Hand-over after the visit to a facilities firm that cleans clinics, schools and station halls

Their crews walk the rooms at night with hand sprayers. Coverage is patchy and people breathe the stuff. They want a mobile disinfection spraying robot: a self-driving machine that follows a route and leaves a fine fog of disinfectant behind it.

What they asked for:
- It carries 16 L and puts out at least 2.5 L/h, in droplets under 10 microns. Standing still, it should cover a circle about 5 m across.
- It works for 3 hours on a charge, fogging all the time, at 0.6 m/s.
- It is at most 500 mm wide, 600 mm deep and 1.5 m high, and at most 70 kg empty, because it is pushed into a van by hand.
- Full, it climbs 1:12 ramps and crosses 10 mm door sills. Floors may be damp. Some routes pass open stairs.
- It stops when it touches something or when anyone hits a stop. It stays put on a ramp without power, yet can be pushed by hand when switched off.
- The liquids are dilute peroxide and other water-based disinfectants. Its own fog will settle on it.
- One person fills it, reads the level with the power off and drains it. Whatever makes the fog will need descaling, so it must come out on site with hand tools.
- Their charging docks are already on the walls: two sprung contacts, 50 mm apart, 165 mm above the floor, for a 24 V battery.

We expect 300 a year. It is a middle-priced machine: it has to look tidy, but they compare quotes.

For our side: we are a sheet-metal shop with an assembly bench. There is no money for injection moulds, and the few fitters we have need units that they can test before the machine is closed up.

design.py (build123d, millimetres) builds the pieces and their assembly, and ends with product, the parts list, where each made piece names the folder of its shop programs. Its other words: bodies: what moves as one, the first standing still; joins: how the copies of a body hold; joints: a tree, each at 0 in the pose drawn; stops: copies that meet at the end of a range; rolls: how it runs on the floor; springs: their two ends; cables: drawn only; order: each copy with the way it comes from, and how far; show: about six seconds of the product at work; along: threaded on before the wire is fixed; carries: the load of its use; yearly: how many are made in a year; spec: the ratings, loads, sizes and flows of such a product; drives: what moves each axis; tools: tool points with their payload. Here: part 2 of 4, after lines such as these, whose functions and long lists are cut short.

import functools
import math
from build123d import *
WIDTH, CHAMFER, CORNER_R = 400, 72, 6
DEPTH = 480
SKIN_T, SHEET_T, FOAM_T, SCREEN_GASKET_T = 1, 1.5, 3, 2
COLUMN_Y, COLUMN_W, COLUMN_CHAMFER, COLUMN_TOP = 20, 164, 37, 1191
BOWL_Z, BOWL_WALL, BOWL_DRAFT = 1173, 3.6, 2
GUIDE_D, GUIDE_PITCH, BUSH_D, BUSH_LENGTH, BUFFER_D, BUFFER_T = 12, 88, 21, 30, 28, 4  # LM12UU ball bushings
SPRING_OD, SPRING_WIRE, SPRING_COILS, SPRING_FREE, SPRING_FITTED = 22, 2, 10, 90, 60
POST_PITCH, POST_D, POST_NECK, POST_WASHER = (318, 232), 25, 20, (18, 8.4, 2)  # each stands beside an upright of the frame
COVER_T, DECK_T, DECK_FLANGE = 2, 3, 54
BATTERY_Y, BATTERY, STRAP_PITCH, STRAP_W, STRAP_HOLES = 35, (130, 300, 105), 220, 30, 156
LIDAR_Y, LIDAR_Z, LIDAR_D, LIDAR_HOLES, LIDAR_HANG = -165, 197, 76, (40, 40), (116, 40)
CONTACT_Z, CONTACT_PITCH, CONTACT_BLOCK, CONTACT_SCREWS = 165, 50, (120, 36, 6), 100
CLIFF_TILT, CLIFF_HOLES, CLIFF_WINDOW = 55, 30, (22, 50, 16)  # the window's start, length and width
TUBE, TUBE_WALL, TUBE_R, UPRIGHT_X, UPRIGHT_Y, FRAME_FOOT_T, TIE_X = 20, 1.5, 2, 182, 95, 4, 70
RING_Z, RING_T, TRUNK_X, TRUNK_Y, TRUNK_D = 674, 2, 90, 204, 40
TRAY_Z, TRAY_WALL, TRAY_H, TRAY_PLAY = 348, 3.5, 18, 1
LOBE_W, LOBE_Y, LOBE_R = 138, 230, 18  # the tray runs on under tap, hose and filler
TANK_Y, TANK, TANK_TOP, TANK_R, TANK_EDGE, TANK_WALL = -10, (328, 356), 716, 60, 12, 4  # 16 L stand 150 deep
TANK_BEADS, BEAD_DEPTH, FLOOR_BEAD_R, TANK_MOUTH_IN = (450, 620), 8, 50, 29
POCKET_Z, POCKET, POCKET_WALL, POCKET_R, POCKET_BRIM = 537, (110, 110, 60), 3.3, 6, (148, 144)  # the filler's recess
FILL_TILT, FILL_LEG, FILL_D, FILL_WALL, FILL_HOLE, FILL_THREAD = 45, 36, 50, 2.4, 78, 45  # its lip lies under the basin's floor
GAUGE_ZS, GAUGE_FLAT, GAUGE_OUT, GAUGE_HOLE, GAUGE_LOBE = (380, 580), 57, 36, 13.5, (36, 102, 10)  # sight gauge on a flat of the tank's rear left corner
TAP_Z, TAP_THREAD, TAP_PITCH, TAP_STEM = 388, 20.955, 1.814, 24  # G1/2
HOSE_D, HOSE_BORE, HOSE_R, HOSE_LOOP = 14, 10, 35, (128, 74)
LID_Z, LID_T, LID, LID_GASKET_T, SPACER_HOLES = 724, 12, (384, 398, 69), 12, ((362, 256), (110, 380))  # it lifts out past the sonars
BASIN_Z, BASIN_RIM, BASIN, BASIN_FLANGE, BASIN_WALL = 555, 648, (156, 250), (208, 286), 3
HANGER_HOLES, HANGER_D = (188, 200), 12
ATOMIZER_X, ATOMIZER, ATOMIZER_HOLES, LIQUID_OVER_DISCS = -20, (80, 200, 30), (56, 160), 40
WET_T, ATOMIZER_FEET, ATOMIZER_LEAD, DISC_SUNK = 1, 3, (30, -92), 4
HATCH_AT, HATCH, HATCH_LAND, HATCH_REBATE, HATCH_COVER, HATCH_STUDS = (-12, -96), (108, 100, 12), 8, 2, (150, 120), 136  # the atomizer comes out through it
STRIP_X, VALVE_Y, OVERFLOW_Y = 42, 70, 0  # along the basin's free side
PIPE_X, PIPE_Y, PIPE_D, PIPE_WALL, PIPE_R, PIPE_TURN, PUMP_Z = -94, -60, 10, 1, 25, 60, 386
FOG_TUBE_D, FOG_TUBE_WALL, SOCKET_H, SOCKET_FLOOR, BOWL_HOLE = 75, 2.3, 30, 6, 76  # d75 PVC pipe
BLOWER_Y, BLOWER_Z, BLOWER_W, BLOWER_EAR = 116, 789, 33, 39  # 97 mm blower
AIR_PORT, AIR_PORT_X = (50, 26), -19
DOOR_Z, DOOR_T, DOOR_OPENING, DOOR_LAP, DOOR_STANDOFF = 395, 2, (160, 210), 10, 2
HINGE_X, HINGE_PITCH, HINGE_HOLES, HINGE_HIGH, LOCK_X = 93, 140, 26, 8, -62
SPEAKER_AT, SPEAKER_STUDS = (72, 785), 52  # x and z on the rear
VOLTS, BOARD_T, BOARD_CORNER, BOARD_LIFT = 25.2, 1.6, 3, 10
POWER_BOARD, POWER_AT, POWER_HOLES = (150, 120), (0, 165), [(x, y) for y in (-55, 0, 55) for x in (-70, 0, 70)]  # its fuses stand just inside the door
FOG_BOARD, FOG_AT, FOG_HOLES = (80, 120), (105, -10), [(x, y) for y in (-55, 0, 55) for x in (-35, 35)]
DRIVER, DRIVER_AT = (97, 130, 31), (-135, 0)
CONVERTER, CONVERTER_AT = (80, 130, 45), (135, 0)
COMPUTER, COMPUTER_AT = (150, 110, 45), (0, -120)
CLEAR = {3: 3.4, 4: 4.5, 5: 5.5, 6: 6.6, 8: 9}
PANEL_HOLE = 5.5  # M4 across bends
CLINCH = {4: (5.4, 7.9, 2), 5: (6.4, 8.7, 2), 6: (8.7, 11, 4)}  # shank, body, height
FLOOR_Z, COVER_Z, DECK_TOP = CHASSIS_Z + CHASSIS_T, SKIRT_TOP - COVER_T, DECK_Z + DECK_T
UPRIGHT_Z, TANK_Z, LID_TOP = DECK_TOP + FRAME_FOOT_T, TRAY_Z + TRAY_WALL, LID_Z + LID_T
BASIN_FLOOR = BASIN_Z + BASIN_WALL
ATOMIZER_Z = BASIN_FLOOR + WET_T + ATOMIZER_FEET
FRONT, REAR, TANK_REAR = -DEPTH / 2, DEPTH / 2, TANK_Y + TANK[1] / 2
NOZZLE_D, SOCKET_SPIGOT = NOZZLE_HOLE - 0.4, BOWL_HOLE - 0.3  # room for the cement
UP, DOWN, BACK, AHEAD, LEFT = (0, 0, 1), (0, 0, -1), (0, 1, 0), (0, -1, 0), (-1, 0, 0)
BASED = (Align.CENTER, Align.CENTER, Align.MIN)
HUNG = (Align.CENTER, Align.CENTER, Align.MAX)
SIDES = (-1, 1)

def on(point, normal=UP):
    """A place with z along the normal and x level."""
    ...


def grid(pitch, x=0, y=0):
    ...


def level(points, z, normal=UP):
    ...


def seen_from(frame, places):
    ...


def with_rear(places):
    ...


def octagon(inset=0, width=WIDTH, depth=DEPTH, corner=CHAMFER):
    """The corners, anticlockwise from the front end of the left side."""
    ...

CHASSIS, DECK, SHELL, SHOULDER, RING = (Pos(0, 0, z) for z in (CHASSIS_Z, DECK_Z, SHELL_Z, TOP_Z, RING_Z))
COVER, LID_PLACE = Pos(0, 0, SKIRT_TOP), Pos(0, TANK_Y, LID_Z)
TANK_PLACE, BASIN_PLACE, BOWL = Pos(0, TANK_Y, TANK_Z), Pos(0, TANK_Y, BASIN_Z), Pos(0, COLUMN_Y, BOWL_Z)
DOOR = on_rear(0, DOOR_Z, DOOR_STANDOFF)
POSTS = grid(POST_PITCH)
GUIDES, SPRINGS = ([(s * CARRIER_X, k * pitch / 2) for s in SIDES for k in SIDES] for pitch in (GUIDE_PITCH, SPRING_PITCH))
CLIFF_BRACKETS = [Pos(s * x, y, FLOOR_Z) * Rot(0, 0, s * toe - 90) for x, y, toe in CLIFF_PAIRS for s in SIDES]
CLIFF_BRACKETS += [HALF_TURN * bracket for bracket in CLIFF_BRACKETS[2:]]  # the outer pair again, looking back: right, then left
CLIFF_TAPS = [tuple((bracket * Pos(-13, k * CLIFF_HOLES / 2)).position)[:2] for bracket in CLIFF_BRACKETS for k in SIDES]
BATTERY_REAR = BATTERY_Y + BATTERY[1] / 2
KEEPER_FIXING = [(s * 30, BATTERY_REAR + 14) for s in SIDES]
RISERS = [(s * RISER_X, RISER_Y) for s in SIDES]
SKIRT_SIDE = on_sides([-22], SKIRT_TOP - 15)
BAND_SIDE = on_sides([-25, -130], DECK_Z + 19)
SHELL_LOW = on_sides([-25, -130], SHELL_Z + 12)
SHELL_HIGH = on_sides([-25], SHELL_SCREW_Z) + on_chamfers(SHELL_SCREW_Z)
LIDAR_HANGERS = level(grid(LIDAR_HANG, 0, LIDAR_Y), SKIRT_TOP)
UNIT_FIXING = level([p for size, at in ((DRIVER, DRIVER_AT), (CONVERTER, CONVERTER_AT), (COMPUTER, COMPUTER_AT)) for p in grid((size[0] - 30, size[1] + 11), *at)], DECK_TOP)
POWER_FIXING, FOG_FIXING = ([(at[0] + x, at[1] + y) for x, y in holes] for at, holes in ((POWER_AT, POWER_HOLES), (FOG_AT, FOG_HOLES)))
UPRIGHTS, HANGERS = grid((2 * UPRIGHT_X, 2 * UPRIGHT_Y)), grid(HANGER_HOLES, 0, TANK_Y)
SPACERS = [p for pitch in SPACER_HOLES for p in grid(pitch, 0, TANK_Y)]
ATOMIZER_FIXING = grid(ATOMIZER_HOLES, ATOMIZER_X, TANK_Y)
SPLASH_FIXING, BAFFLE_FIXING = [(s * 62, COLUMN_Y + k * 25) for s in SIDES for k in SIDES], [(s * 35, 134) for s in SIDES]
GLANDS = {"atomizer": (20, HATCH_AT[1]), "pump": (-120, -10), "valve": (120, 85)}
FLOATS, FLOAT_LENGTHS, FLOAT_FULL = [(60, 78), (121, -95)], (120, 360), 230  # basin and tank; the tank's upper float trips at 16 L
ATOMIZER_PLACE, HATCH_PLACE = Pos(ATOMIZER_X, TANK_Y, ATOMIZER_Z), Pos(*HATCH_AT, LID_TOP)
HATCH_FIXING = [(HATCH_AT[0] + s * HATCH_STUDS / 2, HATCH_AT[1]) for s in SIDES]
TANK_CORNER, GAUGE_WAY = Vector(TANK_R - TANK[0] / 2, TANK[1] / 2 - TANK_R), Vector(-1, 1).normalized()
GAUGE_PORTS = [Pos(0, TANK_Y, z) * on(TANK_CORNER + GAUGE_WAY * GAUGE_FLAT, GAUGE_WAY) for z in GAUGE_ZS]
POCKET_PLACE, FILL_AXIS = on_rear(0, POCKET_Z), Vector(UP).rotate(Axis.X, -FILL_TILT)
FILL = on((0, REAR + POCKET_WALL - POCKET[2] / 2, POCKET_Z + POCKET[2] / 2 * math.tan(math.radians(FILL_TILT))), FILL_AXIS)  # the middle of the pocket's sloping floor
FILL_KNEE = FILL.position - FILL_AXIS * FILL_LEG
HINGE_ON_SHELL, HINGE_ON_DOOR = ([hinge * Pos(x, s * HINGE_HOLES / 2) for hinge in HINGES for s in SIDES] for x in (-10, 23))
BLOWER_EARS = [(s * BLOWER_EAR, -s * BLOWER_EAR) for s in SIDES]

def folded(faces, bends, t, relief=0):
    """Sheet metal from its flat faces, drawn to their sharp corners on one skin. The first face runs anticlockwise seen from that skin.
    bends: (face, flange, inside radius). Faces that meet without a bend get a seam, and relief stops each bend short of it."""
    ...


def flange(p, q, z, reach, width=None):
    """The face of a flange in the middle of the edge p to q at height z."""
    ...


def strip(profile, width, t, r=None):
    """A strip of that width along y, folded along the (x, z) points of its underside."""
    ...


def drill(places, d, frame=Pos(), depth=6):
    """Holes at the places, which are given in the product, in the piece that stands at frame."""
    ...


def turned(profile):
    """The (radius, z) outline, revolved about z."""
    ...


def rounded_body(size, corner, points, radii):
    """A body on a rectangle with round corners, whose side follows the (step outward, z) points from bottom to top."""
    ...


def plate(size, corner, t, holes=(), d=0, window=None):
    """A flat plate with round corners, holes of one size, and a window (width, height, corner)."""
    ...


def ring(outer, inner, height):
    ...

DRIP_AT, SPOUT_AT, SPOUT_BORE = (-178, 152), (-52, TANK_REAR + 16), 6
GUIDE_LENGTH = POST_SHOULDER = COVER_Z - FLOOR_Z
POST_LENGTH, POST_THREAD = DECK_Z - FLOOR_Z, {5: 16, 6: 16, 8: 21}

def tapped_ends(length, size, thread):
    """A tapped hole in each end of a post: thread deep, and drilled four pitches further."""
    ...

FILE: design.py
def make_deck_post():
    r, neck = POST_D / 2, POST_NECK / 2
    with BuildPart() as post:
        add(turned([(0, 0), (r - 0.5, 0), (r, 0.5), (r, POST_SHOULDER - 0.5), (r - 0.5, POST_SHOULDER), (neck, POST_SHOULDER), (neck, POST_LENGTH - 0.5), (neck - 0.5, POST_LENGTH), (0, POST_LENGTH)]))
        tapped_ends(POST_LENGTH, 8, POST_THREAD[8])
    return post.part


def make_buffer():
    return ring(BUFFER_D, GUIDE_D - 0.5, BUFFER_T)  # stretched onto the post


def make_suspension_spring():
    return ring(SPRING_OD, SPRING_OD - 2 * SPRING_WIRE, SPRING_FITTED)


CLIFF_D, CLIFF_LEG, CLIFF_OUT, CLIFF_IN = 12, 30, 8, 37
CLIFF_RISE = Vector(1, 0, 0).rotate(Axis.Y, -CLIFF_TILT)
CLIFF_SEAT = on(CLIFF_RISE * (CLIFF_LEG - CLIFF_D), CLIFF_RISE.rotate(Axis.Y, 90))


def make_cliff_bracket():
    """x runs ahead from its bend. The sensor looks forward and down, under the skirt's edge."""
    with BuildPart() as bracket:
        add(strip([(-22, 0), (0, 0), (CLIFF_LEG * CLIFF_RISE.X, CLIFF_LEG * CLIFF_RISE.Z)], CLIFF_HOLES + 14, SHEET_T))
        drill(level(CLIFF_TAPS[:2], FLOOR_Z), CLEAR[4] + 0.5, CLIFF_BRACKETS[0], 2)
        drill([CLIFF_SEAT], CLIFF_D + 0.5, depth=2)
    return bracket.part


def make_cliff_sensor():
    r = CLIFF_D / 2
    with BuildPart() as sensor:  # M12 x 1 barrel; z = 0 is the bracket's face
        add(turned([(0, -CLIFF_IN), (r, -CLIFF_IN), (r, CLIFF_OUT), (r - 1.5, CLIFF_OUT), (r - 1.5, CLIFF_OUT - 0.5), (0, CLIFF_OUT - 0.5)]))
    return sensor.part


BATTERY_Z, PAD_T, PAD_SQUEEZE, KEEPER_H = FLOOR_Z + SHEET_T, 4, 1, 25
STRAP_UNDER = BATTERY_Z + BATTERY[2] + PAD_T - PAD_SQUEEZE


def make_battery_tray():
    """Open to the rear, where the battery slides out."""
    x, y, ear = BATTERY[0] / 2, BATTERY[1] / 2 + 0.5 + SHEET_T, STRAP_HOLES / 2 + 8
    near, far = (STRAP_PITCH - STRAP_W) / 2, (STRAP_PITCH + STRAP_W) / 2
    half = [(x, -y), (x, -far), (ear, -far), (ear, -near), (x, -near), (x, near), (ear, near), (ear, far), (x, far), (x, y - 3)]
    floor = [(px, py, 0) for px, py in half + [(-px, py) for px, py in half[::-1]]][::-1]
    with BuildPart() as tray:
        add(folded([floor, flange((-x, -y), (x, -y), 0, (0, 0, KEEPER_H))], [(0, 1, SHEET_T)], SHEET_T))
        drill(level(grid((STRAP_HOLES, STRAP_PITCH)), 0), CLEAR[4] + 0.5)
    return tray.part


def make_battery_strap():
    x, ear, high = BATTERY[0] / 2 + 0.5, STRAP_HOLES / 2 + 8, STRAP_UNDER - BATTERY_Z
    with BuildPart() as strap:
        add(strip([(-ear, 0), (-x, 0), (-x, high), (x, high), (x, 0), (ear, 0)], STRAP_W, SHEET_T))
        drill(level([(s * STRAP_HOLES / 2, 0) for s in SIDES], 0), PANEL_HOLE)
    return strap.part


def make_battery_pad():  # soft polyurethane foam under a slip film, squeezed from 4 to 3
    return plate((30, 16), 2, PAD_T)


KEEPER = Pos(0, BATTERY_REAR + 0.5, FLOOR_Z) * Rot(0, 0, 90)
BATTERY_SOCKET = on((40, BATTERY_REAR, 145), BACK)


def make_battery_keeper():
    """x runs to the rear from the battery."""
    with BuildPart() as keeper:
        add(strip([(0, KEEPER_H), (0, 0), (24, 0)], 90, SHEET_T))
        drill(level(KEEPER_FIXING, FLOOR_Z), CLINCH[4][0], KEEPER)
    return keeper.part


def make_battery():
    with BuildPart() as battery:
        Box(*BATTERY, align=BASED)
        fillet(battery.edges(), 3)
        with BuildSketch(Pos(0, BATTERY[1] / 2, 70)):  # pull handle
            RectangleRounded(96, 60, 12)
            RectangleRounded(84, 48, 6, mode=Mode.SUBTRACT)
        extrude(amount=16)
        with Locations(*seen_from(Pos(0, BATTERY_Y, BATTERY_Z), [BATTERY_SOCKET])):
            Box(18, 12, SOCKET_PROUD, align=BASED)
    return battery.part


def make_base_cover():
    corners = octagon(SHEET_T + 0.8)
    corners = [(math.copysign(WIDTH / 2 - SHEET_T, x), y + math.copysign(-0.8, y)) if abs(x) > WIDTH / 2 - 5 else (x, y) for x, y in corners]
    wings = [flange(p, q, 0, (0, 0, -24), 70) for p, q in (corners[3:5], (corners[7], corners[0]))]
    with BuildPart() as cover:
        add(folded([[(*p, 0) for p in corners], *wings], [(0, 1, COVER_T), (0, 2, COVER_T)], COVER_T))
        drill(with_rear(SKIRT_SIDE), CLINCH[4][0], COVER)
        drill(level(POSTS, 0), POST_NECK + 1)
        drill(level(GUIDES, 0), CLEAR[6])
        drill(LIDAR_HANGERS, CLEAR[4] + 0.5, COVER)
        drill(level([(0, LIDAR_Y)], 0), LIDAR_D + 4)
        drill(level(RISERS, 0), TRUNK_D)
    return cover.part


CLIP_H = 9.5


def make_cable_clip():
    with BuildPart() as clip:  # the leads run along y
        Box(20, 20, 2, align=BASED)
        with BuildSketch(Plane.XZ), Locations((0, CLIP_H)):
            Circle(8.5)
            Circle(7, mode=Mode.SUBTRACT)
        extrude(amount=4, both=True)
    return clip.part


def make_lidar_bracket():
    """z = 0 is under its floor."""
    x, ear, high = LIDAR_D / 2 + 8, LIDAR_HANG[0] / 2 + 8, COVER_Z - LIDAR_Z
    with BuildPart() as bracket:
        add(strip([(-ear, high), (-x, high), (-x, 0), (x, 0), (x, high), (ear, high)], LIDAR_HANG[1] + 18, SHEET_T))
        drill(level(grid(LIDAR_HANG), high), CLINCH[4][0])
        drill(level(grid(LIDAR_HOLES), 0), CLEAR[3])
    return bracket.part


def make_lidar_base():
    with BuildPart() as base:
        add(turned([(0, 0), (LIDAR_D / 2, 0), (LIDAR_D / 2, 20), (10, 20), (10, 27), (14, 27), (14, 31), (0, 31)]))
        drill(level(grid(LIDAR_HOLES), 0), 3, depth=7)
    return base.part


def make_lidar_head():
    with BuildPart() as head:
        add(turned([(10.05, 20.1), (36, 20.1), (36, 38), (33, 41), (0, 41), (0, 31.1), (14.1, 31.1), (14.1, 26.9), (10.05, 26.9)]))
        with Locations(*[on((s * 14, -36, 31), AHEAD) for s in SIDES]):  # laser and receiver
            Hole(5, 8)
    return head.part


def make_contact_block():
    with BuildPart() as block:
        add(plate(CONTACT_BLOCK[:2], 6, CONTACT_BLOCK[2], [(s * CONTACT_PITCH / 2, 0) for s in SIDES], CLEAR[6]))
        drill(level([(s * CONTACT_SCREWS / 2, 0) for s in SIDES], 0), 5, depth=8)
    return block.part


CONTACT_D, CONTACT_HEAD, CONTACT_STUD = 24, 4, 18


def make_charging_contact():
    with BuildPart() as contact:  # M6 stud; z = 0 is under the head
        add(turned([(0, -CONTACT_STUD), (2.3, -CONTACT_STUD), (3, 0.7 - CONTACT_STUD), (3, 0), (CONTACT_D / 2, 0), (CONTACT_D / 2, CONTACT_HEAD - 1), (CONTACT_D / 2 - 1, CONTACT_HEAD), (0, CONTACT_HEAD)]))
    return contact.part


LUG_T, LUG_BARREL = 0.8, on((0, 22, 2.5), BACK)


def make_cable_lug():
    with BuildPart() as lug:
        with BuildSketch():
            Circle(5.5)
            Rectangle(5, 12, align=(Align.CENTER, Align.MIN))
            Circle(3.2, mode=Mode.SUBTRACT)
        extrude(amount=LUG_T)
        with Locations(LUG_BARREL):
            Cylinder(3, 12, align=HUNG)
    return lug.part


def make_grommet(hole, wall):
    """Open rubber grommet in a wall from z = 0 to wall."""
    r = hole / 2
    return turned([(r - 2.5, -1.5), (r + 3, -1.5), (r + 3, 0), (r, 0), (r, wall), (r + 3, wall), (r + 3, wall + 1.5), (r - 2.5, wall + 1.5)])


def make_deck():
    corners = octagon(SKIN_T + 0.8)
    corners = [(x + math.copysign(0.8, x), y - math.copysign(0.8, y)) if abs(x) > WIDTH / 2 - 5 else (x - math.copysign(0.8, x), y + math.copysign(0.8, y)) for x, y in corners]
    sides = ((1, 200, DECK_FLANGE), (3, 290, DECK_FLANGE), (5, 200, DECK_FLANGE - 14), (7, 290, DECK_FLANGE))  # the rear one ends under the door
    wings = [flange(corners[k], corners[(k + 1) % 8], 0, (0, 0, high), width) for k, width, high in sides]
    with BuildPart() as deck:
        add(folded([[(*p, 0) for p in corners[::-1]], *wings], [(0, k, DECK_T) for k in range(1, 5)], DECK_T))
        drill(with_rear(BAND_SIDE + SHELL_LOW) + UNIT_FIXING, CLINCH[4][0], DECK)
        drill(level(POSTS, 0), CLEAR[8])
        drill(level(POWER_FIXING, 0), 4.2)
        drill(level(RISERS, 0), TRUNK_D)
    return deck.part


SOCKET_PROUD = 6
DRIVER_SOCKETS = {"supply": Pos(-112, 52, DECK_TOP + DRIVER[2]), "bus": on((DRIVER_AT[0] + DRIVER[0] / 2, -25, 262), (1, 0, 0)),
                  **{name: on((x, DRIVER[1] / 2, 268), BACK) for name, x in (("left motor", -154), ("right motor", -136), ("brakes", -118))}}
CONVERTER_SOCKETS = {"supply": Pos(115, 52, DECK_TOP + CONVERTER[2]), **{name: on((x, CONVERTER[1] / 2, z), BACK) for name, x, z in (("atomizer", 120, 280), ("enable", 150, 268))}}
COMPUTER_SOCKETS = {name: on((x, COMPUTER_AT[1] + COMPUTER[1] / 2, z), BACK) for name, x, z in (
    ("driver", -47, 262), ("supply", -47, 280), ("screen", -33, 280), ("lidar", -19, 280), ("twin sonar", -5, 280), ("left cliff", 9, 280), ("right cliff", 23, 280), ("fog board", 47, 280),
    ("outer left cliff", 9, 262), ("outer right cliff", 23, 262), ("rear left cliff", -33, 262), ("rear right cliff", 37, 262))}


def cased(size, at, ribs, sockets):
    """A bought unit in a finned case, on a foot plate with four holes."""
    with BuildPart() as case:
        add(plate((size[0], size[1] + 22), 3, 2, grid((size[0] - 30, size[1] + 11)), CLEAR[4] + 0.5))
        Box(*size, align=BASED)
        with Locations((0, 0, size[2])), GridLocations(7, 0, ribs, 1):
            Box(4, size[1] - 50, 6, align=HUNG, mode=Mode.SUBTRACT)
        with Locations(*seen_from(Pos(*at, DECK_TOP), sockets.values())):
            Box(12, 10, SOCKET_PROUD, align=BASED)
    return case.part


def make_power_board():
    return plate(POWER_BOARD, BOARD_CORNER, BOARD_T, POWER_HOLES, 3.2)


def make_fog_board():
    return plate(FOG_BOARD, BOARD_CORNER, BOARD_T, FOG_HOLES, 3.2)


# ================================================================ frame
FRAME_FOOT, RAIL_Z, VENT_D = (54, 54), TRAY_Z - TUBE / 2, 4
FRAME_FOOT_AT = (UPRIGHT_X + TUBE / 2 - FRAME_FOOT[0] / 2, UPRIGHT_Y + 11)
UPRIGHT_LENGTH, RAIL_LENGTH, TIE_LENGTH = RING_Z - RING_T - UPRIGHT_Z, 2 * UPRIGHT_X - TUBE, 2 * UPRIGHT_Y - TUBE


def square_tube(length, vent=False):
    with BuildPart() as tube:
        with BuildSketch():
            RectangleRounded(TUBE, TUBE, TUBE_R)
            RectangleRounded(TUBE - 2 * TUBE_WALL, TUBE - 2 * TUBE_WALL, TUBE_R - TUBE_WALL, mode=Mode.SUBTRACT)
        extrude(amount=length)
        if vent:
            drill([on((0, -TUBE / 2, length / 2), AHEAD)], VENT_D, depth=4)
    return tube.part


def make_upright():
    return square_tube(UPRIGHT_LENGTH)


def make_rail():
    return square_tube(RAIL_LENGTH, vent=True)


def make_tie():
    return square_tube(TIE_LENGTH, vent=True)


def make_frame_foot():
    with BuildPart() as foot:
        add(plate(FRAME_FOOT, 5, FRAME_FOOT_T))
        drill(level([POSTS[3]], 0), CLEAR[8] + 1, Pos(*FRAME_FOOT_AT))
        drill(level([UPRIGHTS[3]], 0), 6, Pos(*FRAME_FOOT_AT))  # vents the upright
    return foot.part


def make_frame_ring():
    """Flanged all round against the lid gasket's push. The front and rear flanges stand 1 clear of the shells."""
    corners = octagon(SKIN_T, WIDTH, DEPTH - 2, CHAMFER - 1)
    edges = zip(corners, corners[1:] + corners[:1])
    wings = [flange(p, q, 0, (0, 0, -18 if k == 5 else -25), math.dist(p, q) - 8) for k, (p, q) in enumerate(edges)]
    with BuildPart() as top:
        add(folded([[(*p, 0) for p in corners], *wings], [(0, k, RING_T) for k in range(1, 9)], RING_T))
        with BuildSketch(Pos(0, TANK_Y)):
            RectangleRounded(TANK[0] + 5, TANK[1] + 5, TANK_R + 2.5)
        extrude(amount=-RING_T, mode=Mode.SUBTRACT)
        drill(with_rear(SHELL_HIGH), CLINCH[4][0], RING)
        drill(level(SPACERS, 0), CLINCH[6][0], depth=3)
        drill(level([(s * TRUNK_X, TRUNK_Y) for s in SIDES], 0), TRUNK_D, depth=3)
    return top.part


# ================================================================ door
def make_door():
    with BuildPart() as door:
        add(plate((DOOR_OPENING[0] + 2 * DOOR_LAP - 4, DOOR_OPENING[1] + 2 * DOOR_LAP), 6, DOOR_T))
        drill(HINGE_ON_DOOR, CLEAR[4], DOOR)
        with BuildSketch(Pos(-LOCK_X, 0)):
            Circle(8.2)
            Rectangle(14.3, 20, mode=Mode.INTERSECT)
        extrude(amount=DOOR_T, mode=Mode.SUBTRACT)
    return door.part


def make_door_gasket():  # foam, squeezed from 3 to 2
    return plate((DOOR_OPENING[0] + 2 * DOOR_LAP - 6, DOOR_OPENING[1] + 2 * DOOR_LAP - 2), 6, FOAM_T, window=(DOOR_OPENING[0] + 2, DOOR_OPENING[1] + 2, 6))


def hinge_leaf(x0, x1, low, knuckles, hole_x):
    """One leaf of a die-cast offset hinge, tapped from behind. z = 0 is the shell's face, and the pin lies along y."""
    with BuildPart() as leaf:
        with Locations(((x0 + x1) / 2, 0, low)):
            Box(abs(x1 - x0), HINGE_HOLES + 14, HINGE_HIGH - low, align=BASED)
        with Locations(on((0, 0, HINGE_HIGH), BACK)):
            Cylinder(4.2, HINGE_HOLES + 14, mode=Mode.SUBTRACT)
        for y, length, grow in knuckles:
            with Locations(on((0, y, HINGE_HIGH), BACK)):
                Cylinder(4, length)
            with Locations((math.copysign(3, x1), y, HINGE_HIGH)):
                Box(6, length, 3.9, align=HUNG)
            with Locations(on((0, 0, HINGE_HIGH), BACK)):
                Cylinder(2 + grow, HINGE_HOLES + 14, mode=Mode.SUBTRACT if grow else Mode.ADD)
        drill(level([(hole_x, s * HINGE_HOLES / 2) for s in SIDES], 0), 4, depth=HINGE_HIGH)
    return leaf.part


def make_hinge_fixed():
    return hinge_leaf(0, -17, 0, [(-15, 10, 0), (15, 10, 0)], -10)


def make_hinge_moving():
    return hinge_leaf(0, 30, DOOR_STANDOFF + DOOR_T, [(0, 19.8, 0.03)], 23)


LOCK_REACH = DOOR_T + DOOR_STANDOFF + SKIN_T


def make_lock_body():
    with BuildPart() as body:  # M16 x 1 barrel with flats; z = 0 is the door's outer face
        add(turned([(4.05, -12), (8, -12), (8, 0), (10.5, 0), (10.5, 2), (9, 3.5), (6.05, 3.5), (6.05, 0), (4.05, 0), (4.05, -4.95), (5.05, -4.95), (5.05, -8.05), (4.05, -8.05)]))
        with GridLocations(18, 0, 2, 1):
            Box(4, 20, 12, align=HUNG, mode=Mode.SUBTRACT)
    return body.part


def make_lock_barrel():
    with BuildPart() as barrel:
        add(turned([(0, -12.1), (4, -12.1), (4, -8), (5, -8), (5, -5), (4, -5), (4, 0), (6, 0), (6, 3.5), (0, 3.5)]))
        with Locations((0, 0, -12.1)):
            Box(5.6, 5.6, 1.9, align=HUNG)
        with Locations((0, 0, 3.5)):
            Box(1.5, 7, 3, align=HUNG, mode=Mode.SUBTRACT)
        drill([Pos(0, 0, -14)], 4, depth=7)
    return barrel.part


def make_lock_tongue():
    tip = DOOR_OPENING[0] / 2 + LOCK_X + 7
    with BuildPart() as tongue:  # cranked, on the barrel's square
        with BuildSketch(Plane.XZ):
            Polygon((-7, -14.1), (15, -14.1), (15, -LOCK_REACH - 3), (tip, -LOCK_REACH - 3), (tip, -LOCK_REACH), (13, -LOCK_REACH), (13, -12.1), (-7, -12.1), align=None)
        extrude(amount=6, both=True)
        with BuildSketch(Plane.YZ.offset(tip)):  # ramps draw the door onto its gasket
            for s in SIDES:
                Polygon(*[(s, -LOCK_REACH), (6 * s, -LOCK_REACH - 2.4), (6 * s, -LOCK_REACH)][::s], align=None)
        extrude(amount=15 - tip, mode=Mode.SUBTRACT)
        Box(5.65, 5.65, 40, mode=Mode.SUBTRACT)
    return tongue.part


def make_push_switch():
    with BuildPart() as switch:  # M22 x 1.5 barrel
        add(turned([(0, -34), (9, -34), (9, -16), (11, -16), (11, 0), (12.5, 0), (12.5, 1), (11, 2), (9, 2), (9, 1.2), (8.5, 1.2), (8.5, 2), (0, 2)]))
    return switch.part


def make_charging_socket():
    with BuildPart() as socket:  # M22 x 1.5 barrel, with its cap on
        add(turned([(0, -30), (9, -30), (9, -16), (11, -16), (11, 0), (14, 0), (14, 3), (12, 3), (12, 8), (11, 9), (0, 9)]))
    return socket.part


def make_speaker():
    with BuildPart() as speaker:  # z = 0 is its mounting face
        add(turned([(0, 4), (18, 0), (20, 0), (20, 8), (12, 12), (12, 20), (0, 20)]))
        with BuildSketch():
            SlotOverall(SPEAKER_STUDS + 10, 10, rotation=90)
            Circle(19, mode=Mode.SUBTRACT)
        extrude(amount=2)
        drill(level([(0, s * SPEAKER_STUDS / 2) for s in SIDES], 0), CLEAR[3])
    return speaker.part


# ================================================================ tank and fog unit
def tub_body(size, corner, depth, foot, lip, brim, out):
    """What a formed tub holds, grown by out: size at the rim, 3 degrees of draft, radii at foot and lip. Its brim is cut out later."""
    lean = math.tan(math.radians(3))
    side = out / math.cos(math.radians(3))
    points = [(side - (depth + out) * lean, -out), (side - out * lean, depth - out), (brim, depth - out), (brim, depth + 10)]
    return rounded_body(size, corner, points, (foot + out, lip - out, 0, 0))


TRAY_SIZE = (TANK[0] + 2 * TRAY_PLAY + 2, TANK[1] + 2 * TRAY_PLAY + 2)


def tray_body(out, beyond=0):
    """What the tray holds, grown by out. It runs on past the rim by beyond."""
    with BuildPart() as body:
        with BuildSketch(Plane.XY.offset(TRAY_H + beyond)) as rim:
            RectangleRounded(*TRAY_SIZE, TANK_R + TRAY_PLAY + 1)
            Rectangle(LOBE_W, LOBE_Y - TANK_Y, align=(Align.CENTER, Align.MIN))
            fillet(rim.vertices().filter_by_position(Axis.X, -LOBE_W / 2 - 1, LOBE_W / 2 + 1), LOBE_R)
            with Locations(Pos(TANK_CORNER) * Rot(0, 0, 45)):  # under the sight gauge
                Rectangle(*GAUGE_LOBE[:2], align=(Align.CENTER, Align.MIN))
            fillet(rim.vertices().sort_by(Axis((0, 0, 0), GAUGE_WAY))[-4:], GAUGE_LOBE[2])
            if out or beyond:
                offset(amount=out + beyond * math.tan(math.radians(3)))
        extrude(amount=-TRAY_H - beyond - out, taper=3)
        fillet(body.edges().group_by(Axis.Z)[0], 6 + out)
    return body.part


def make_drip_tray():
    """z = 0 is its floor, on which the tank stands. It drains from the lobe, clear of the tank."""
    with BuildPart() as tray:
        add(tray_body(TRAY_WALL))
        add(tray_body(0), mode=Mode.SUBTRACT)
        drill(level([SPOUT_AT], TANK_Z), SPOUT_BORE, TANK_PLACE)
    return tray.part


def make_spout():
    return turned([(3, 0), (7, 0), (7, -4), (4.2, -4), (4.2, -14), (3, -14)])


def tank_body(inset):
    """The tank, less inset all round. Two beads stiffen its sides, and one its floor. The sight gauge seals on the flat."""
    high = TANK_TOP - TANK_Z
    points, radii = [(-inset, inset)], [TANK_EDGE - inset]
    shift = inset * math.tan(math.pi / 8)
    for z in TANK_BEADS:
        for out, dz, r in ((0, -20 - shift, 8 - inset), (-BEAD_DEPTH, BEAD_DEPTH - 20 - shift, 6 + inset), (-BEAD_DEPTH, 20 - BEAD_DEPTH + shift, 6 + inset), (0, 20 + shift, 8 - inset)):
            points.append((out - inset, z - TANK_Z + dz))
            radii.append(r)
    bead = Solid.make_cylinder(FLOOR_BEAD_R + inset, 2 * TANK[0], Plane((-TANK[0], 0, 5 - FLOOR_BEAD_R), z_dir=(1, 0, 0)))
    flat = Plane(TANK_CORNER + GAUGE_WAY * (GAUGE_FLAT - inset), z_dir=GAUGE_WAY)
    return rounded_body(TANK, TANK_R, points + [(-inset, high - inset)], radii + [TANK_EDGE - inset]).cut(bead).split(flat, Keep.BOTTOM)


TANK_MOUTH = (TANK[0] - 2 * TANK_MOUTH_IN, TANK[1] - 2 * TANK_MOUTH_IN, TANK_R - TANK_MOUTH_IN)
TANK_PORTS = [(FILL_KNEE.Z, FILL_HOLE), (TAP_Z, 21.5)]


def make_tank():
    with BuildPart() as tank:
        add(tank_body(0))
        add(tank_body(TANK_WALL), mode=Mode.SUBTRACT)
        with BuildSketch(Plane.XY.offset(TANK_TOP - TANK_Z)):
            RectangleRounded(*TANK_MOUTH)
        extrude(amount=-2 * TANK_WALL, mode=Mode.SUBTRACT)
        for z, d in TANK_PORTS:
            drill([on((0, TANK_REAR, z), BACK)], d, TANK_PLACE)
        drill(GAUGE_PORTS, GAUGE_HOLE, TANK_PLACE)
    return tank.part


GAUGE_TUBE, GAUGE_BORE, GAUGE_STEM, GAUGE_SEAT, GAUGE_SOCKET, GAUGE_SEAL = (12, 9), 7, 11, 8, 22, (20, 1.5, 1.2)  # the seal is squeezed to 1.2


def make_gauge_elbow():
    with BuildPart() as elbow:  # G1/4 stem; z = 0 is the tank's outer face, and the tube leaves along y
        add(turned([(0, -GAUGE_STEM), (VALVE_THREAD / 2, -GAUGE_STEM), (VALVE_THREAD / 2, GAUGE_SEAL[2]), (GAUGE_SEAL[0] / 2, GAUGE_SEAL[2]), (GAUGE_SEAL[0] / 2, 6), (9, 6), (9, GAUGE_OUT + 9), (0, GAUGE_OUT + 9)]))
        with Locations(on((0, 0, GAUGE_OUT), BACK)):
            Cylinder(8, GAUGE_SOCKET, align=BASED)
            Cylinder(GAUGE_BORE / 2 - 0.5, GAUGE_SOCKET, align=BASED, mode=Mode.SUBTRACT)
        drill([Pos(0, 0, -GAUGE_STEM)], GAUGE_BORE, depth=GAUGE_STEM + GAUGE_OUT + 4)
        drill([on((0, GAUGE_SOCKET, GAUGE_OUT), BACK)], GAUGE_TUBE[0], depth=GAUGE_SOCKET - GAUGE_SEAT)
    return elbow.part


def make_gauge_tube():
    return ring(*GAUGE_TUBE, GAUGE_ZS[1] - GAUGE_ZS[0] - 2 * GAUGE_SEAT)


def make_gauge_seal():
    return ring(GAUGE_SEAL[0], VALVE_THREAD, GAUGE_SEAL[1])


def make_lid_gasket():  # soft closed-cell EPDM sponge, squeezed from 12 to 8
    return plate([size - 2 * TANK_EDGE for size in TANK], TANK_R - TANK_EDGE, LID_GASKET_T, window=(TANK_MOUTH[0] + 4, TANK_MOUTH[1] + 4, TANK_MOUTH[2] + 2))


BLOWER_PLATE, BLOWER_GROOVE = (104, 106), 2
LID_HOLES = [(CLEAR[6] + 0.4, SPACERS), (CLEAR[5], HANGERS)]
LID_BLIND, BLIND_THREAD, BLIND_DRILL = level(FOG_FIXING, LID_TOP) + level(SPLASH_FIXING + BAFFLE_FIXING, LID_Z, DOWN), 8, 9.5  # M3, shut to the fog
LID_TAPS = [(10, 1.5, FLOATS), (12, 1.5, [GLANDS["pump"], GLANDS["valve"]]), (5, 0.8, HATCH_FIXING)]
LID_WINDOWS = [((AIR_PORT_X, BLOWER_Y - BLOWER_W / 2), (*AIR_PORT, 3.5)), ((0, COLUMN_Y), BOWL_HOLE)]
LID_GROOVE = ((0, BLOWER_Y + LID_T / 2), (BLOWER_PLATE[0] + 8, LID_T + 0.2, 3.5))
HATCH_SEAT = (HATCH[0] + 2 * HATCH_LAND, HATCH[1] + 2 * HATCH_LAND, HATCH[2] + HATCH_LAND)


def make_tank_lid():
    with BuildPart() as lid:
        with BuildSketch() as outline:
            Polygon(*octagon(0, *LID), align=None)
            fillet(outline.vertices(), 10)
        extrude(amount=LID_T)
        with BuildSketch(Pos(0, -TANK_Y)):
            with Locations(LID_WINDOWS[0][0]):
                RectangleRounded(*LID_WINDOWS[0][1])
            with Locations(LID_WINDOWS[1][0]):
                Circle(LID_WINDOWS[1][1] / 2)
            with Locations(HATCH_AT):
                RectangleRounded(*HATCH)
        extrude(amount=LID_T, mode=Mode.SUBTRACT)
        with BuildSketch(*seen_from(LID_PLACE, [HATCH_PLACE])):
            RectangleRounded(*HATCH_SEAT)
        extrude(amount=-HATCH_REBATE, mode=Mode.SUBTRACT)
        with BuildSketch(Pos(0, LID_GROOVE[0][1] - TANK_Y, LID_T)):
            RectangleRounded(*LID_GROOVE[1])
        extrude(amount=-BLOWER_GROOVE, mode=Mode.SUBTRACT)
        for d, *_, points in LID_HOLES + LID_TAPS:
            drill(level(points, LID_Z), d, LID_PLACE, LID_T)
        drill(LID_BLIND, 3, LID_PLACE, BLIND_THREAD)
        drill(LID_BLIND, 2.5, LID_PLACE, BLIND_DRILL)
    return lid.part


def make_hatch_gasket():  # closed-cell EPDM sponge, squeezed from 3 to 2
    return plate([size - 2 for size in HATCH_SEAT[:2]], HATCH_SEAT[2] - 1, FOAM_T, window=(HATCH[0] + 2, HATCH[1] + 2, HATCH[2] + 1))


def make_hatch_cover():
    """Two wing nuts draw it down onto the lid. It carries the atomizer's gland, and comes away with the atomizer."""
    with BuildPart() as cover:
        add(plate(HATCH_COVER, 12, LID_T))
        drill(level(HATCH_FIXING, LID_TOP), CLEAR[5] + 0.5, HATCH_PLACE, LID_T)
        drill(level([GLANDS["atomizer"]], LID_TOP), 16, HATCH_PLACE, LID_T)
    return cover.part


SPACER_D, SPACER_WALL, WASHER_T = 12, 2.5, 1.6
SPACER_LENGTH = LID_Z - RING_Z - WASHER_T  # a washer more or less under each spacer sets the gasket's squeeze


def make_lid_spacer():
    return ring(SPACER_D, SPACER_D - 2 * SPACER_WALL, SPACER_LENGTH)


BASIN_R, BASIN_FOOT, BASIN_LIP, BRIM_R = 26, 8, 6, 20
BASIN_DEPTH = BASIN_RIM - BASIN_FLOOR
OVERFLOW_D, VALVE_THREAD = 20, 13.157
BASIN_HOLES = [(CLEAR[4] + 0.5, ATOMIZER_FIXING, 0), (13.5, [(STRIP_X, VALVE_Y)], 0), (OVERFLOW_D + 0.25, [(STRIP_X, OVERFLOW_Y)], 0), (CLEAR[5] + 0.5, HANGERS, BASIN_DEPTH), (PIPE_D + 1, [(PIPE_X, PIPE_Y)], BASIN_DEPTH)]


def basin_body(out):
    return tub_body(BASIN, BASIN_R, BASIN_DEPTH, BASIN_FOOT, BASIN_LIP, 50, out)


def make_basin():
    """z = 0 is its floor, inside. It hangs in the tank, so what seeps past the floor's screws and valve drips back."""
    with BuildPart() as basin:
        add(basin_body(BASIN_WALL))
        add(basin_body(0), mode=Mode.SUBTRACT)
        with BuildSketch(Plane.XY.offset(-BASIN_WALL)):
            RectangleRounded(*BASIN_FLANGE, BRIM_R)
        extrude(amount=BASIN_RIM - BASIN_Z, mode=Mode.INTERSECT)
        for d, points, z in BASIN_HOLES:
            drill(level(points, z), d, Pos(0, TANK_Y), 4)
    return basin.part


HANGER_LENGTH = LID_Z - BASIN_RIM


def make_basin_hanger():
    r = HANGER_D / 2
    with BuildPart() as hanger:
        add(turned([(0, 0), (r - 0.5, 0), (r, 0.5), (r, HANGER_LENGTH - 0.5), (r - 0.5, HANGER_LENGTH), (0, HANGER_LENGTH)]))
        tapped_ends(HANGER_LENGTH, 5, POST_THREAD[5])
    return hanger.part


OVERFLOW_TAIL, OVERFLOW_BORE, OVERFLOW_COLLAR, OVERFLOW_HEAD = 10, 14, 25, 8  # the pump's flow stands by the head above the rim
OVERFLOW_TOP = ATOMIZER_Z - BASIN_FLOOR + ATOMIZER[2] - DISC_SUNK + LIQUID_OVER_DISCS - OVERFLOW_HEAD

def make_overflow():
    """Its rim sets the depth over the discs; z = 0 is under its collar."""
    r, bore, collar = OVERFLOW_D / 2, OVERFLOW_BORE / 2, OVERFLOW_COLLAR / 2
    with BuildPart() as pipe:
        add(turned([(bore, -OVERFLOW_TAIL), (r - 0.5, -OVERFLOW_TAIL), (r, 0.5 - OVERFLOW_TAIL), (r, 0), (collar, 0), (collar, OVERFLOW_TOP), (bore, OVERFLOW_TOP)]))
    return pipe.part


def make_atomizer():
    with BuildPart() as head:
        with BuildSketch():
            RectangleRounded(*ATOMIZER[:2], 8)
        extrude(amount=ATOMIZER[2])
        with Locations((0, 6, ATOMIZER[2])), GridLocations(36, 36, 2, 5):  # ten 20 mm discs under their threaded rings
            CounterBoreHole(10, 14, 1, DISC_SUNK)
        with GridLocations(ATOMIZER[0] - 20, ATOMIZER[1] - 16, 2, 2):
            Cylinder(5, ATOMIZER_FEET, align=HUNG)
        with BuildSketch(on((-8, ATOMIZER_LEAD[1], ATOMIZER[2] + 22), AHEAD)):  # lifting bail
            RectangleRounded(44, 68, 12)
            RectangleRounded(38, 62, 9, mode=Mode.SUBTRACT)
        extrude(amount=3)
    return head.part


CRADLE_PLAY, CRADLE_H, CRADLE_FLARE = 1, 18, 15


def make_atomizer_cradle():
    """The atomizer stands in it by its weight, and its flared sides lead it home."""
    corners = [grid([size + 2 * CRADLE_PLAY for size in ATOMIZER[:2]])[k] for k in (0, 2, 3, 1)]
    out = CRADLE_H * math.tan(math.radians(CRADLE_FLARE))
    sides = [flange(p, q, 0, Vector(-out, 0, CRADLE_H).rotate(Axis.Z, -90 * k), math.dist(p, q) - 20) for k, (p, q) in enumerate(zip(corners, corners[1:] + corners[:1]))]
    with BuildPart() as cradle:
        add(folded([[(*p, 0) for p in corners], *sides], [(0, k, WET_T) for k in range(1, 5)], WET_T))
        drill(level(grid(ATOMIZER_HOLES), 0), CLEAR[4] + 0.5)
        with BuildSketch():
            RectangleRounded(ATOMIZER[0] - 36, ATOMIZER_HOLES[1] - 20, 6)
        extrude(amount=WET_T, mode=Mode.SUBTRACT)
    return cradle.part


STRUT_X, PUMP_HOLES = -74, 26


def make_pump_strut():
    """Hangs under the basin by the screws of the atomizer's cradle; z = 0 is its top."""
    x, drop, span = ATOMIZER_FIXING[1][0] + 9, BASIN_Z - PUMP_Z + 22, ATOMIZER_HOLES[1] / 2 + 10
    y0, y1 = PIPE_Y - TANK_Y - 6, PIPE_Y - TANK_Y + 54
    top = [(STRUT_X, -span, 0), (x, -span, 0), (x, span, 0), (STRUT_X, span, 0)]
    web = [(STRUT_X, y, z) for y, z in ((-span, 0), (span, 0), (span, -16), (y1, -60), (y1, -drop), (y0, -drop), (y0, -60), (-span, -16))]
    with BuildPart() as strut:
        add(folded([top, web], [(0, 1, SHEET_T)], SHEET_T))
        drill(level(ATOMIZER_FIXING, 0), CLEAR[4] + 0.5, Pos(0, TANK_Y))
        drill(PUMP_FIXING, CLEAR[4], BASIN_PLACE)
    return strut.part


PUMP_FIXING = [on((STRUT_X + SHEET_T, PIPE_Y + 28 + s * PUMP_HOLES / 2, PUMP_Z), (1, 0, 0)) for s in SIDES]
PUMP_OUTLET, PIPE_SEAT, PIPE_CROWN, PIPE_END = 42, 26, LID_Z - PIPE_D / 2 - 3, 640  # the lid keeps the pipe in its socket


def make_pump():
    """The origin is in the volute, under the push-in outlet; the strainer points down."""
    with BuildPart() as pump:
        with Locations(on((0, -12, 0), BACK)):
            Cylinder(19, 66, align=BASED)
        with Locations(((STRUT_X - PIPE_X) / 2, 28, 0)):
            Box(STRUT_X - PIPE_X, PUMP_HOLES + 12, 22)
        Cylinder(9, PUMP_OUTLET, align=BASED)
        Cylinder(11, 26, align=HUNG)
        Hole(PIPE_D / 2 - PIPE_WALL)
        drill([Pos(0, 0, PUMP_OUTLET)], PIPE_D - 0.09, depth=PUMP_OUTLET - PIPE_SEAT)
        drill(PUMP_FIXING, 4, Pos(PIPE_X, PIPE_Y, PUMP_Z), 11)
    return pump.part


PIPE_RISE = PIPE_CROWN - PIPE_R - PUMP_Z - PIPE_SEAT
PIPE_FALL = PIPE_CROWN - PIPE_R - PIPE_END


def make_feed_pipe():
    with BuildPart() as pipe:
        with BuildLine(Plane.XZ):
            Line((0, 0), (0, PIPE_RISE))
            RadiusArc((0, PIPE_RISE), (PIPE_R, PIPE_RISE + PIPE_R), PIPE_R)
            RadiusArc((PIPE_R, PIPE_RISE + PIPE_R), (2 * PIPE_R, PIPE_RISE), PIPE_R)
            Line((2 * PIPE_R, PIPE_RISE), (2 * PIPE_R, PIPE_RISE - PIPE_FALL))
        with BuildSketch():
            Circle(PIPE_D / 2)
            Circle(PIPE_D / 2 - PIPE_WALL, mode=Mode.SUBTRACT)
        sweep()
    return pipe.part


def make_valve():
    with BuildPart() as valve:  # G1/4 stem; z = 0 is its shoulder
        add(turned([(0, -30), (13, -30), (13, 0), (VALVE_THREAD / 2, 0), (VALVE_THREAD / 2, 8), (0, 8)]))
        with Locations((24, 0, -16)):
            Box(30, 26, 26)
        Hole(4)
    return valve.part


FLOAT_STEM, FLOAT_SEAL_T, FLOAT_Z = 18, 1.5, LID_Z - 1.2  # the seal is squeezed to 1.2


def make_float_switch(*depths):
    """Reed switches in an M10 stem, screwed into the lid from below, with a float on a collar at each depth; z = 0 is its shoulder."""
    floats = [(r, rise - depth) for depth in depths for r, rise in ((4, 0), (7, 0), (7, 2), (12, 2), (12, 22), (4, 22))]
    return turned([(0, -depths[0]), *floats[1:], (4, -5), (8, -5), (8, 0), (5, 0), (5, FLOAT_STEM), (0, FLOAT_STEM)])


SPLASH_DROP = 30


def make_splash_plate():
    """Hangs under the fog outlet; z = 0 is the lid's underside."""
    x, ear, drop = 50, SPLASH_FIXING[3][0] + 8, SPLASH_DROP
    with BuildPart() as shield:
        add(strip([(-ear, -WET_T), (-x, -WET_T), (-x, -drop), (x, -drop), (x, -WET_T), (ear, -WET_T)], 92, WET_T))
        drill(level(SPLASH_FIXING, 0), CLEAR[3] + 0.6, Pos(0, COLUMN_Y))
    return shield.part


def make_baffle():
    """Turns the blower's air forward over the basin. x runs to the rear from its screws; z = 0 is the lid's underside."""
    with BuildPart() as baffle:
        add(strip([(-66, -66), (-16, -36), (-16, -WET_T), (6, -WET_T)], 104, WET_T))
        drill(level([(0, x) for x, _ in BAFFLE_FIXING], 0), CLEAR[3] + 0.6)
    return baffle.part


SOCKET_FLANGE, SOCKET_RIM, SOCKET_BOSS, SOCKET_BORE, SOCKET_WAY, SPIGOT_H = 98, 5, 88, FOG_TUBE_D + 0.4, 70, 2
O_RING_Z, O_RING_GROOVE = 18, (79, 3.15)  # for a 75 x 2.5 ring
FUNNEL_D, FUNNEL_H, TUBE_LEAD = 85, 8, (1.2, 4.5)  # the funnel finds the tube, whose end is bevelled at 15 degrees


def make_fog_socket():
    """Cemented by its flange at z = 0. The fog tube is cemented into the head's, and slides into the lid's through an O-ring."""
    way, bore, boss, rim, groove = SOCKET_WAY / 2, SOCKET_BORE / 2, SOCKET_BOSS / 2, SOCKET_FLANGE / 2, O_RING_GROOVE[0] / 2
    low, high = O_RING_Z - O_RING_GROOVE[1] / 2, O_RING_Z + O_RING_GROOVE[1] / 2
    with BuildPart() as socket:
        add(turned([(way, -SPIGOT_H), (SOCKET_SPIGOT / 2, -SPIGOT_H), (SOCKET_SPIGOT / 2, 0), (rim, 0), (rim, SOCKET_RIM), (boss, SOCKET_RIM), (boss, SOCKET_H), (FUNNEL_D / 2, SOCKET_H), (bore, SOCKET_H - FUNNEL_H),
                    (bore, high), (groove, high), (groove, low), (bore, low), (bore, SOCKET_FLOOR), (way, SOCKET_FLOOR)]))
    return socket.part


FOG_TUBE_LENGTH = BOWL_Z - LID_TOP - 2 * SOCKET_FLOOR - 3
DUCT_SEAL_T, DUCT_SEAT = 12, FOG_TUBE_D + 0.2
DUCT_LENGTH = REAR - SKIN_T - BLOWER_Y - DUCT_SEAL_T + 4


def make_fog_tube():
    r, bore, (side, lead) = FOG_TUBE_D / 2, FOG_TUBE_D / 2 - FOG_TUBE_WALL, TUBE_LEAD
    with BuildPart() as tube:
        add(turned([(bore, 0), (r, 0), (r, FOG_TUBE_LENGTH - lead), (r - side, FOG_TUBE_LENGTH), (bore, FOG_TUBE_LENGTH)]))
    return tube.part


def make_inlet_duct():
    return ring(FOG_TUBE_D, FOG_TUBE_D - 2 * FOG_TUBE_WALL, DUCT_LENGTH)


def make_duct_seal():  # foam, squeezed from 12 to 8 by the duct's end
    return ring(FOG_TUBE_D + 12, FOG_TUBE_D - 7, DUCT_SEAL_T)


BLOWER_FOOT = LID_TOP - BLOWER_GROOVE - BLOWER_Z


def make_blower_plate():
    """The origin is on the blower's axis, on the face that the blower lies against; y points up."""
    with BuildPart() as wall:
        with BuildSketch() as outline:
            with Locations((0, BLOWER_FOOT)):
                Rectangle(*BLOWER_PLATE, align=(Align.CENTER, Align.MIN))
            fillet(outline.vertices().group_by(Axis.Y)[-1], 8)
            Circle(DUCT_SEAT / 2, mode=Mode.SUBTRACT)
        extrude(amount=-LID_T)
        drill(level(BLOWER_EARS, 0), 4, depth=LID_T)
    return wall.part


BLOWER_MOUTH = BLOWER_Z - LID_TOP - 2


def make_blower_case():
    """z = 0 is its inlet face; it blows down, to -y."""
    with BuildPart() as case:
        for wall, mode in ((0, Mode.ADD), (2, Mode.SUBTRACT)):
            with BuildSketch(Plane.XY.offset(wall)):
                Circle(47 - wall)
                with Locations((AIR_PORT_X, 0)):
                    Rectangle(AIR_PORT[0] + 5 - 2 * wall, BLOWER_MOUTH + wall, align=(Align.CENTER, Align.MAX))
            extrude(amount=BLOWER_W - 2 * wall, mode=mode)
        with BuildSketch():
            SlotCenterPoint((0, 0), BLOWER_EARS[0], 9)
            Circle(46, mode=Mode.SUBTRACT)
        extrude(amount=BLOWER_W)
        drill([Pos()], 64, depth=2)
        with Locations((0, 0, BLOWER_W - 2)):
            Cylinder(14, 14, align=HUNG)
        drill(level(BLOWER_EARS, 0), CLEAR[4], depth=BLOWER_W)
    return case.part


def make_impeller():
    with BuildPart() as wheel:
        add(turned([(0, 13), (16, 13), (16, 27), (37, 27), (37, 29), (14.05, 29), (14.05, 16.95), (0, 16.95)]))
        with Locations((0, 0, 4)), PolarLocations(33, 16):
            Box(8, 1, 24, rotation=(0, 0, 30), align=BASED)
    return wheel.part


def make_blower_gasket():  # foam, squeezed from 3 to 2
    return plate((AIR_PORT[0] + 10, BLOWER_W - 0.5), 2, FOAM_T, window=(*AIR_PORT, 3))


FILL_FLANGE, FILL_BOSS, FILL_RECESS, FILL_PITCH = (68, 5), (57.7, 22), (56, 2), 2
FILL_SOCKET, FILL_SEAT, FILL_INSIDE, FILL_BEND_R, POCKET_HOLE = FILL_D + 0.2, 8, 26, 30, 58
POCKET_MIDDLE, POCKET_LAP, POCKET_LEANS = Pos(0, POCKET[1] / 2 + 1), 12, (4, FILL_TILT, 15)  # sides, floor and roof
POCKET_BRIM_R = POCKET_R + POCKET_LAP


def pocket_body(out):
    """What the filler's pocket holds, grown by out, with the room in front of its brim."""
    wide, high, deep = POCKET

    def section(depth):
        side, floor, roof = (depth * math.tan(lean) - out / math.cos(lean) for lean in map(math.radians, POCKET_LEANS))
        return Face.make_rect(wide - 2 * side, high - floor - roof, Plane((0, (high + floor - roof) / 2, POCKET_WALL - depth)))

    with BuildPart() as room:
        loft([section(deep + out), section(-8)], ruled=True)
        fillet(room.edges() - room.edges().group_by(Axis.Z)[-1], POCKET_R + out)
        with Locations(POCKET_MIDDLE * Pos(0, 0, POCKET_WALL - out)):
            Box(POCKET_BRIM[0] + 90, POCKET_BRIM[1] + 90, 15, align=BASED)
        fillet(room.faces().filter_by(Plane.XY).sort_by(Axis.Z)[1].inner_wires()[0].edges(), POCKET_R - out)
    return room.part


def make_fill_pocket():
    """Sunk in the rear shell, so that the neck points up and out and its cap stays behind the bumper. z = 0 is the shell's outer face, y points up."""
    with BuildPart() as pocket:
        add(pocket_body(POCKET_WALL))
        add(pocket_body(0), mode=Mode.SUBTRACT)
        with BuildSketch(POCKET_MIDDLE):
            RectangleRounded(*POCKET_BRIM, POCKET_BRIM_R)
        extrude(amount=2 * POCKET[2], both=True, mode=Mode.INTERSECT)
        drill([FILL], POCKET_HOLE, POCKET_PLACE)
    return pocket.part


def make_fill_neck():
    """Cemented into the pocket's floor, which is z = 0. Its thread is M45 x 2, inside."""
    socket, thread, (rim, t), (boss, back), (recess, sunk) = FILL_SOCKET / 2, FILL_THREAD / 2, FILL_FLANGE, FILL_BOSS, FILL_RECESS
    with BuildPart() as neck:
        add(turned([(thread, -FILL_SEAT), (socket, -FILL_SEAT), (socket, 0.5 - back), (socket + 0.5, -back), (boss / 2, -back), (boss / 2, 0), (rim / 2, 0), (rim / 2, t),
                    (recess / 2, t), (recess / 2, t - sunk), (thread, t - sunk)]))
    return neck.part


def make_fill_bend():
    """The origin is where its two axes meet; the bevelled spigot runs along -z into the tank."""
    spigot, (side, lead) = FILL_KNEE.Y - TANK_REAR + FILL_INSIDE, TUBE_LEAD
    with BuildPart() as bend:
        with BuildLine():
            FilletPolyline((0, 0, -spigot), (0, 0, 0), Vector(0, FILL_AXIS.Z, FILL_AXIS.Y) * (FILL_LEG - FILL_SEAT), radius=FILL_BEND_R)
        with BuildSketch(Plane.XY.offset(-spigot)):
            Circle(FILL_D / 2)
            Circle(FILL_D / 2 - FILL_WALL, mode=Mode.SUBTRACT)
        sweep()
        add(turned([(FILL_D / 2 - side, -spigot), (FILL_D / 2 + side, -spigot), (FILL_D / 2 + side, 2 * lead - spigot)]), mode=Mode.SUBTRACT)
    return bend.part


FILL_CAP_HEAD, FILL_CAP_PLUG, FILL_CAP_RELIEF = (64, 16), 12, (42, 3.15)


def make_fill_cap():
    """z = 0 is under its knurled head, which seats on the neck and so sets the seal's squeeze."""
    (head, high), (relief, wide), thread = FILL_CAP_HEAD, FILL_CAP_RELIEF, FILL_THREAD / 2
    with BuildPart() as cap:
        add(turned([(0, -FILL_CAP_PLUG), (thread - 1.5, -FILL_CAP_PLUG), (thread, 1.5 - FILL_CAP_PLUG), (thread, -wide), (relief / 2, -wide), (relief / 2, 0),
                    (head / 2, 0), (head / 2, high - 1), (head / 2 - 1, high), (0, high)]))
    return cap.part


def make_cap_seal():  # closed-cell EPDM sponge, squeezed from 3 to 2
    return ring(FILL_RECESS[0] - 0.5, FILL_THREAD + 0.5, FOAM_T)


def make_fill_boot():
    """Its thin cone leads the spigot in, and follows it 6 to any side; its lip is stretched by 6 %."""
    r, bore, wall = FILL_HOLE / 2, FILL_D / 2 - 1.4, TANK_WALL
    return turned([(bore, -17), (bore + 4, -17), (bore + 4, -13), (r - 2, -wall - 2.5), (r + 2, -wall - 2.5), (r + 2, -wall), (r, -wall), (r, 0), (r + 5, 0), (r + 5, 2.5),
                   (r - 3, 2.5), (r - 3, -wall), (bore, -11.5)])


TAP_PLUG, TAP_OUTLET, TAP_R, TAP_BARB, DIP_OUT, DIP_DROP, DIP_THREAD = 26, 44, 12.5, 30, 31, 29, 12
HOSE_Y, HOSE_START, HOSE_END, HOSE_LOW = TANK_REAR + TAP_OUTLET, TAP_R + 1, 24, TANK_Z + CLIP_H


def make_tap_body():
    barb = HOSE_BORE / 2
    with BuildPart() as tap:  # G1/2 stem and a hose barb at the side; z = 0 is the tank's outer face, y points up
        add(turned([(0, -TAP_STEM), (TAP_THREAD / 2, -TAP_STEM), (TAP_THREAD / 2, 1.6), (16, 1.6), (16, 6), (TAP_R, 6), (TAP_R, TAP_OUTLET + 8), (0, TAP_OUTLET + 8)]))
        with Locations(on((0, 0, TAP_OUTLET), (-1, 0, 0))):
            add(turned([(0, 0), (barb, 0), (barb, TAP_BARB - 5), (barb + 0.4, TAP_BARB - 5), (barb - 0.2, TAP_BARB), (0, TAP_BARB)]))
            Cylinder(4.25, TAP_BARB, align=BASED, mode=Mode.SUBTRACT)
        drill([Pos(0, 0, -TAP_STEM)], 9, depth=TAP_STEM + TAP_OUTLET + 5)
        drill([on((0, 0, TAP_PLUG), BACK)], 16.06, depth=14)
    return tap.part


def make_drain_hose():
    """Stowed in a loop behind the door, with its end in the drip tray; taken out, it reaches into a pail. The origin is on the tap's outlet."""
    x, high, low = HOSE_LOOP[0] / 2, HOSE_LOOP[1], HOSE_LOW - TAP_Z
    with BuildPart() as hose:
        with BuildLine(Plane.XZ):
            FilletPolyline((HOSE_START, 0), (x + 2, 0), (x + 2, high), (2 - x, high), (2 - x, low), (HOSE_END, low), radius=HOSE_R)
        with BuildSketch(Plane.YZ.offset(HOSE_START)):
            Circle(HOSE_D / 2)
            Circle(HOSE_BORE / 2, mode=Mode.SUBTRACT)
        sweep()
    return hose.part


def make_hose_clamp():
    with BuildPart() as clamp:  # as crimped
        Cylinder(HOSE_D / 2 + 0.3, 7, align=BASED)
        with Locations((0, HOSE_D / 2, 0)):
            Box(5, 5, 7, align=BASED)
        Hole(HOSE_D / 2 - 0.3)
    return clamp.part


def make_tap_plug():
    with BuildPart() as plug:  # z is its own axis; the bore lies across the flow when shut
        add(turned([(0, -15), (10, -15), (10, -12.55), (8, -12.55), (8, 12.55), (10, 12.55), (10, 16), (0, 16)]))
        with Locations((0, 0, 16)):
            Box(36, 7, 10, align=BASED)
        drill([on((0, 0, 0), (1, 0, 0))], 9, depth=9)
    return plug.part


def make_tap_seal():
    return ring(31, TAP_THREAD, 2)


def make_dip_elbow():
    """On the tap's stem: the hose, hung into a pail, siphons the tank down to 4 deep. Thread sealant keeps it airtight and pointing down."""
    mouth, knee = DIP_THREAD - TAP_STEM, on((0, 0, -DIP_OUT), AHEAD)
    with BuildPart() as elbow:
        add(turned([(0, -DIP_OUT - 7), (13.5, -DIP_OUT - 7), (13.5, mouth), (TAP_THREAD / 2, mouth), (TAP_THREAD / 2, -TAP_STEM - 1), (4.5, -TAP_STEM - 1), (4.5, -DIP_OUT - 5), (0, -DIP_OUT - 5)]))
        with Locations(knee * Pos(0, 0, DIP_DROP)):
            Cylinder(6, DIP_DROP - 8, align=HUNG)
            Cylinder(4.4, DIP_DROP, align=HUNG, mode=Mode.SUBTRACT)
    return elbow.part


# ================================================================ standard parts
def screw(d, length, head, key, socket):
    with BuildPart() as part:
        add(turned([(0, -length), (0.39 * d, -length), (d / 2, 0.12 * d - length), (d / 2, 0), *head, (0, head[-1][1])]))
        with BuildSketch(Plane.XY.offset(head[-1][1])):
            RegularPolygon(key / 2, 6, major_radius=False)
        extrude(amount=-socket, mode=Mode.SUBTRACT)
    return part.part


@functools.cache
def cap_screw(d, length):
    r, key = {4: (3.5, 3), 5: (4.25, 4), 6: (5, 5), 8: (6.5, 6)}[d]
    return screw(d, length, [(r, 0), (r, 0.9 * d), (r - 0.09 * d, d)], key, 0.55 * d)


@functools.cache
def button_screw(d, length):
    r, key = {3: (2.85, 2), 4: (3.8, 2.5), 5: (4.75, 3), 6: (5.25, 4)}[d]
    return screw(d, length, [(r, 0), (r, 0.08 * d), (0.9 * r, 0.22 * d), (0.72 * r, 0.41 * d), (0.46 * r, 0.55 * d)], key, 0.33 * d)


@functools.cache
def nut(d, flats, height):
    with BuildPart() as part:
        with BuildSketch():
            RegularPolygon(flats / 2, 6, major_radius=False)
            Circle(d / 2, mode=Mode.SUBTRACT)
        extrude(amount=height)
    return part.part


@functools.cache
def clinch_nut(d):
    shank, body, height = CLINCH[d]
    return turned([(d / 2, -0.9), (shank / 2, -0.9), (shank / 2, 0), (body / 2, 0), (body / 2, height), (d / 2, height)])


def make_stud():
    return turned([(0, 0), (1.5, 0), (1.5, 9.6), (1.15, 10), (0, 10)])
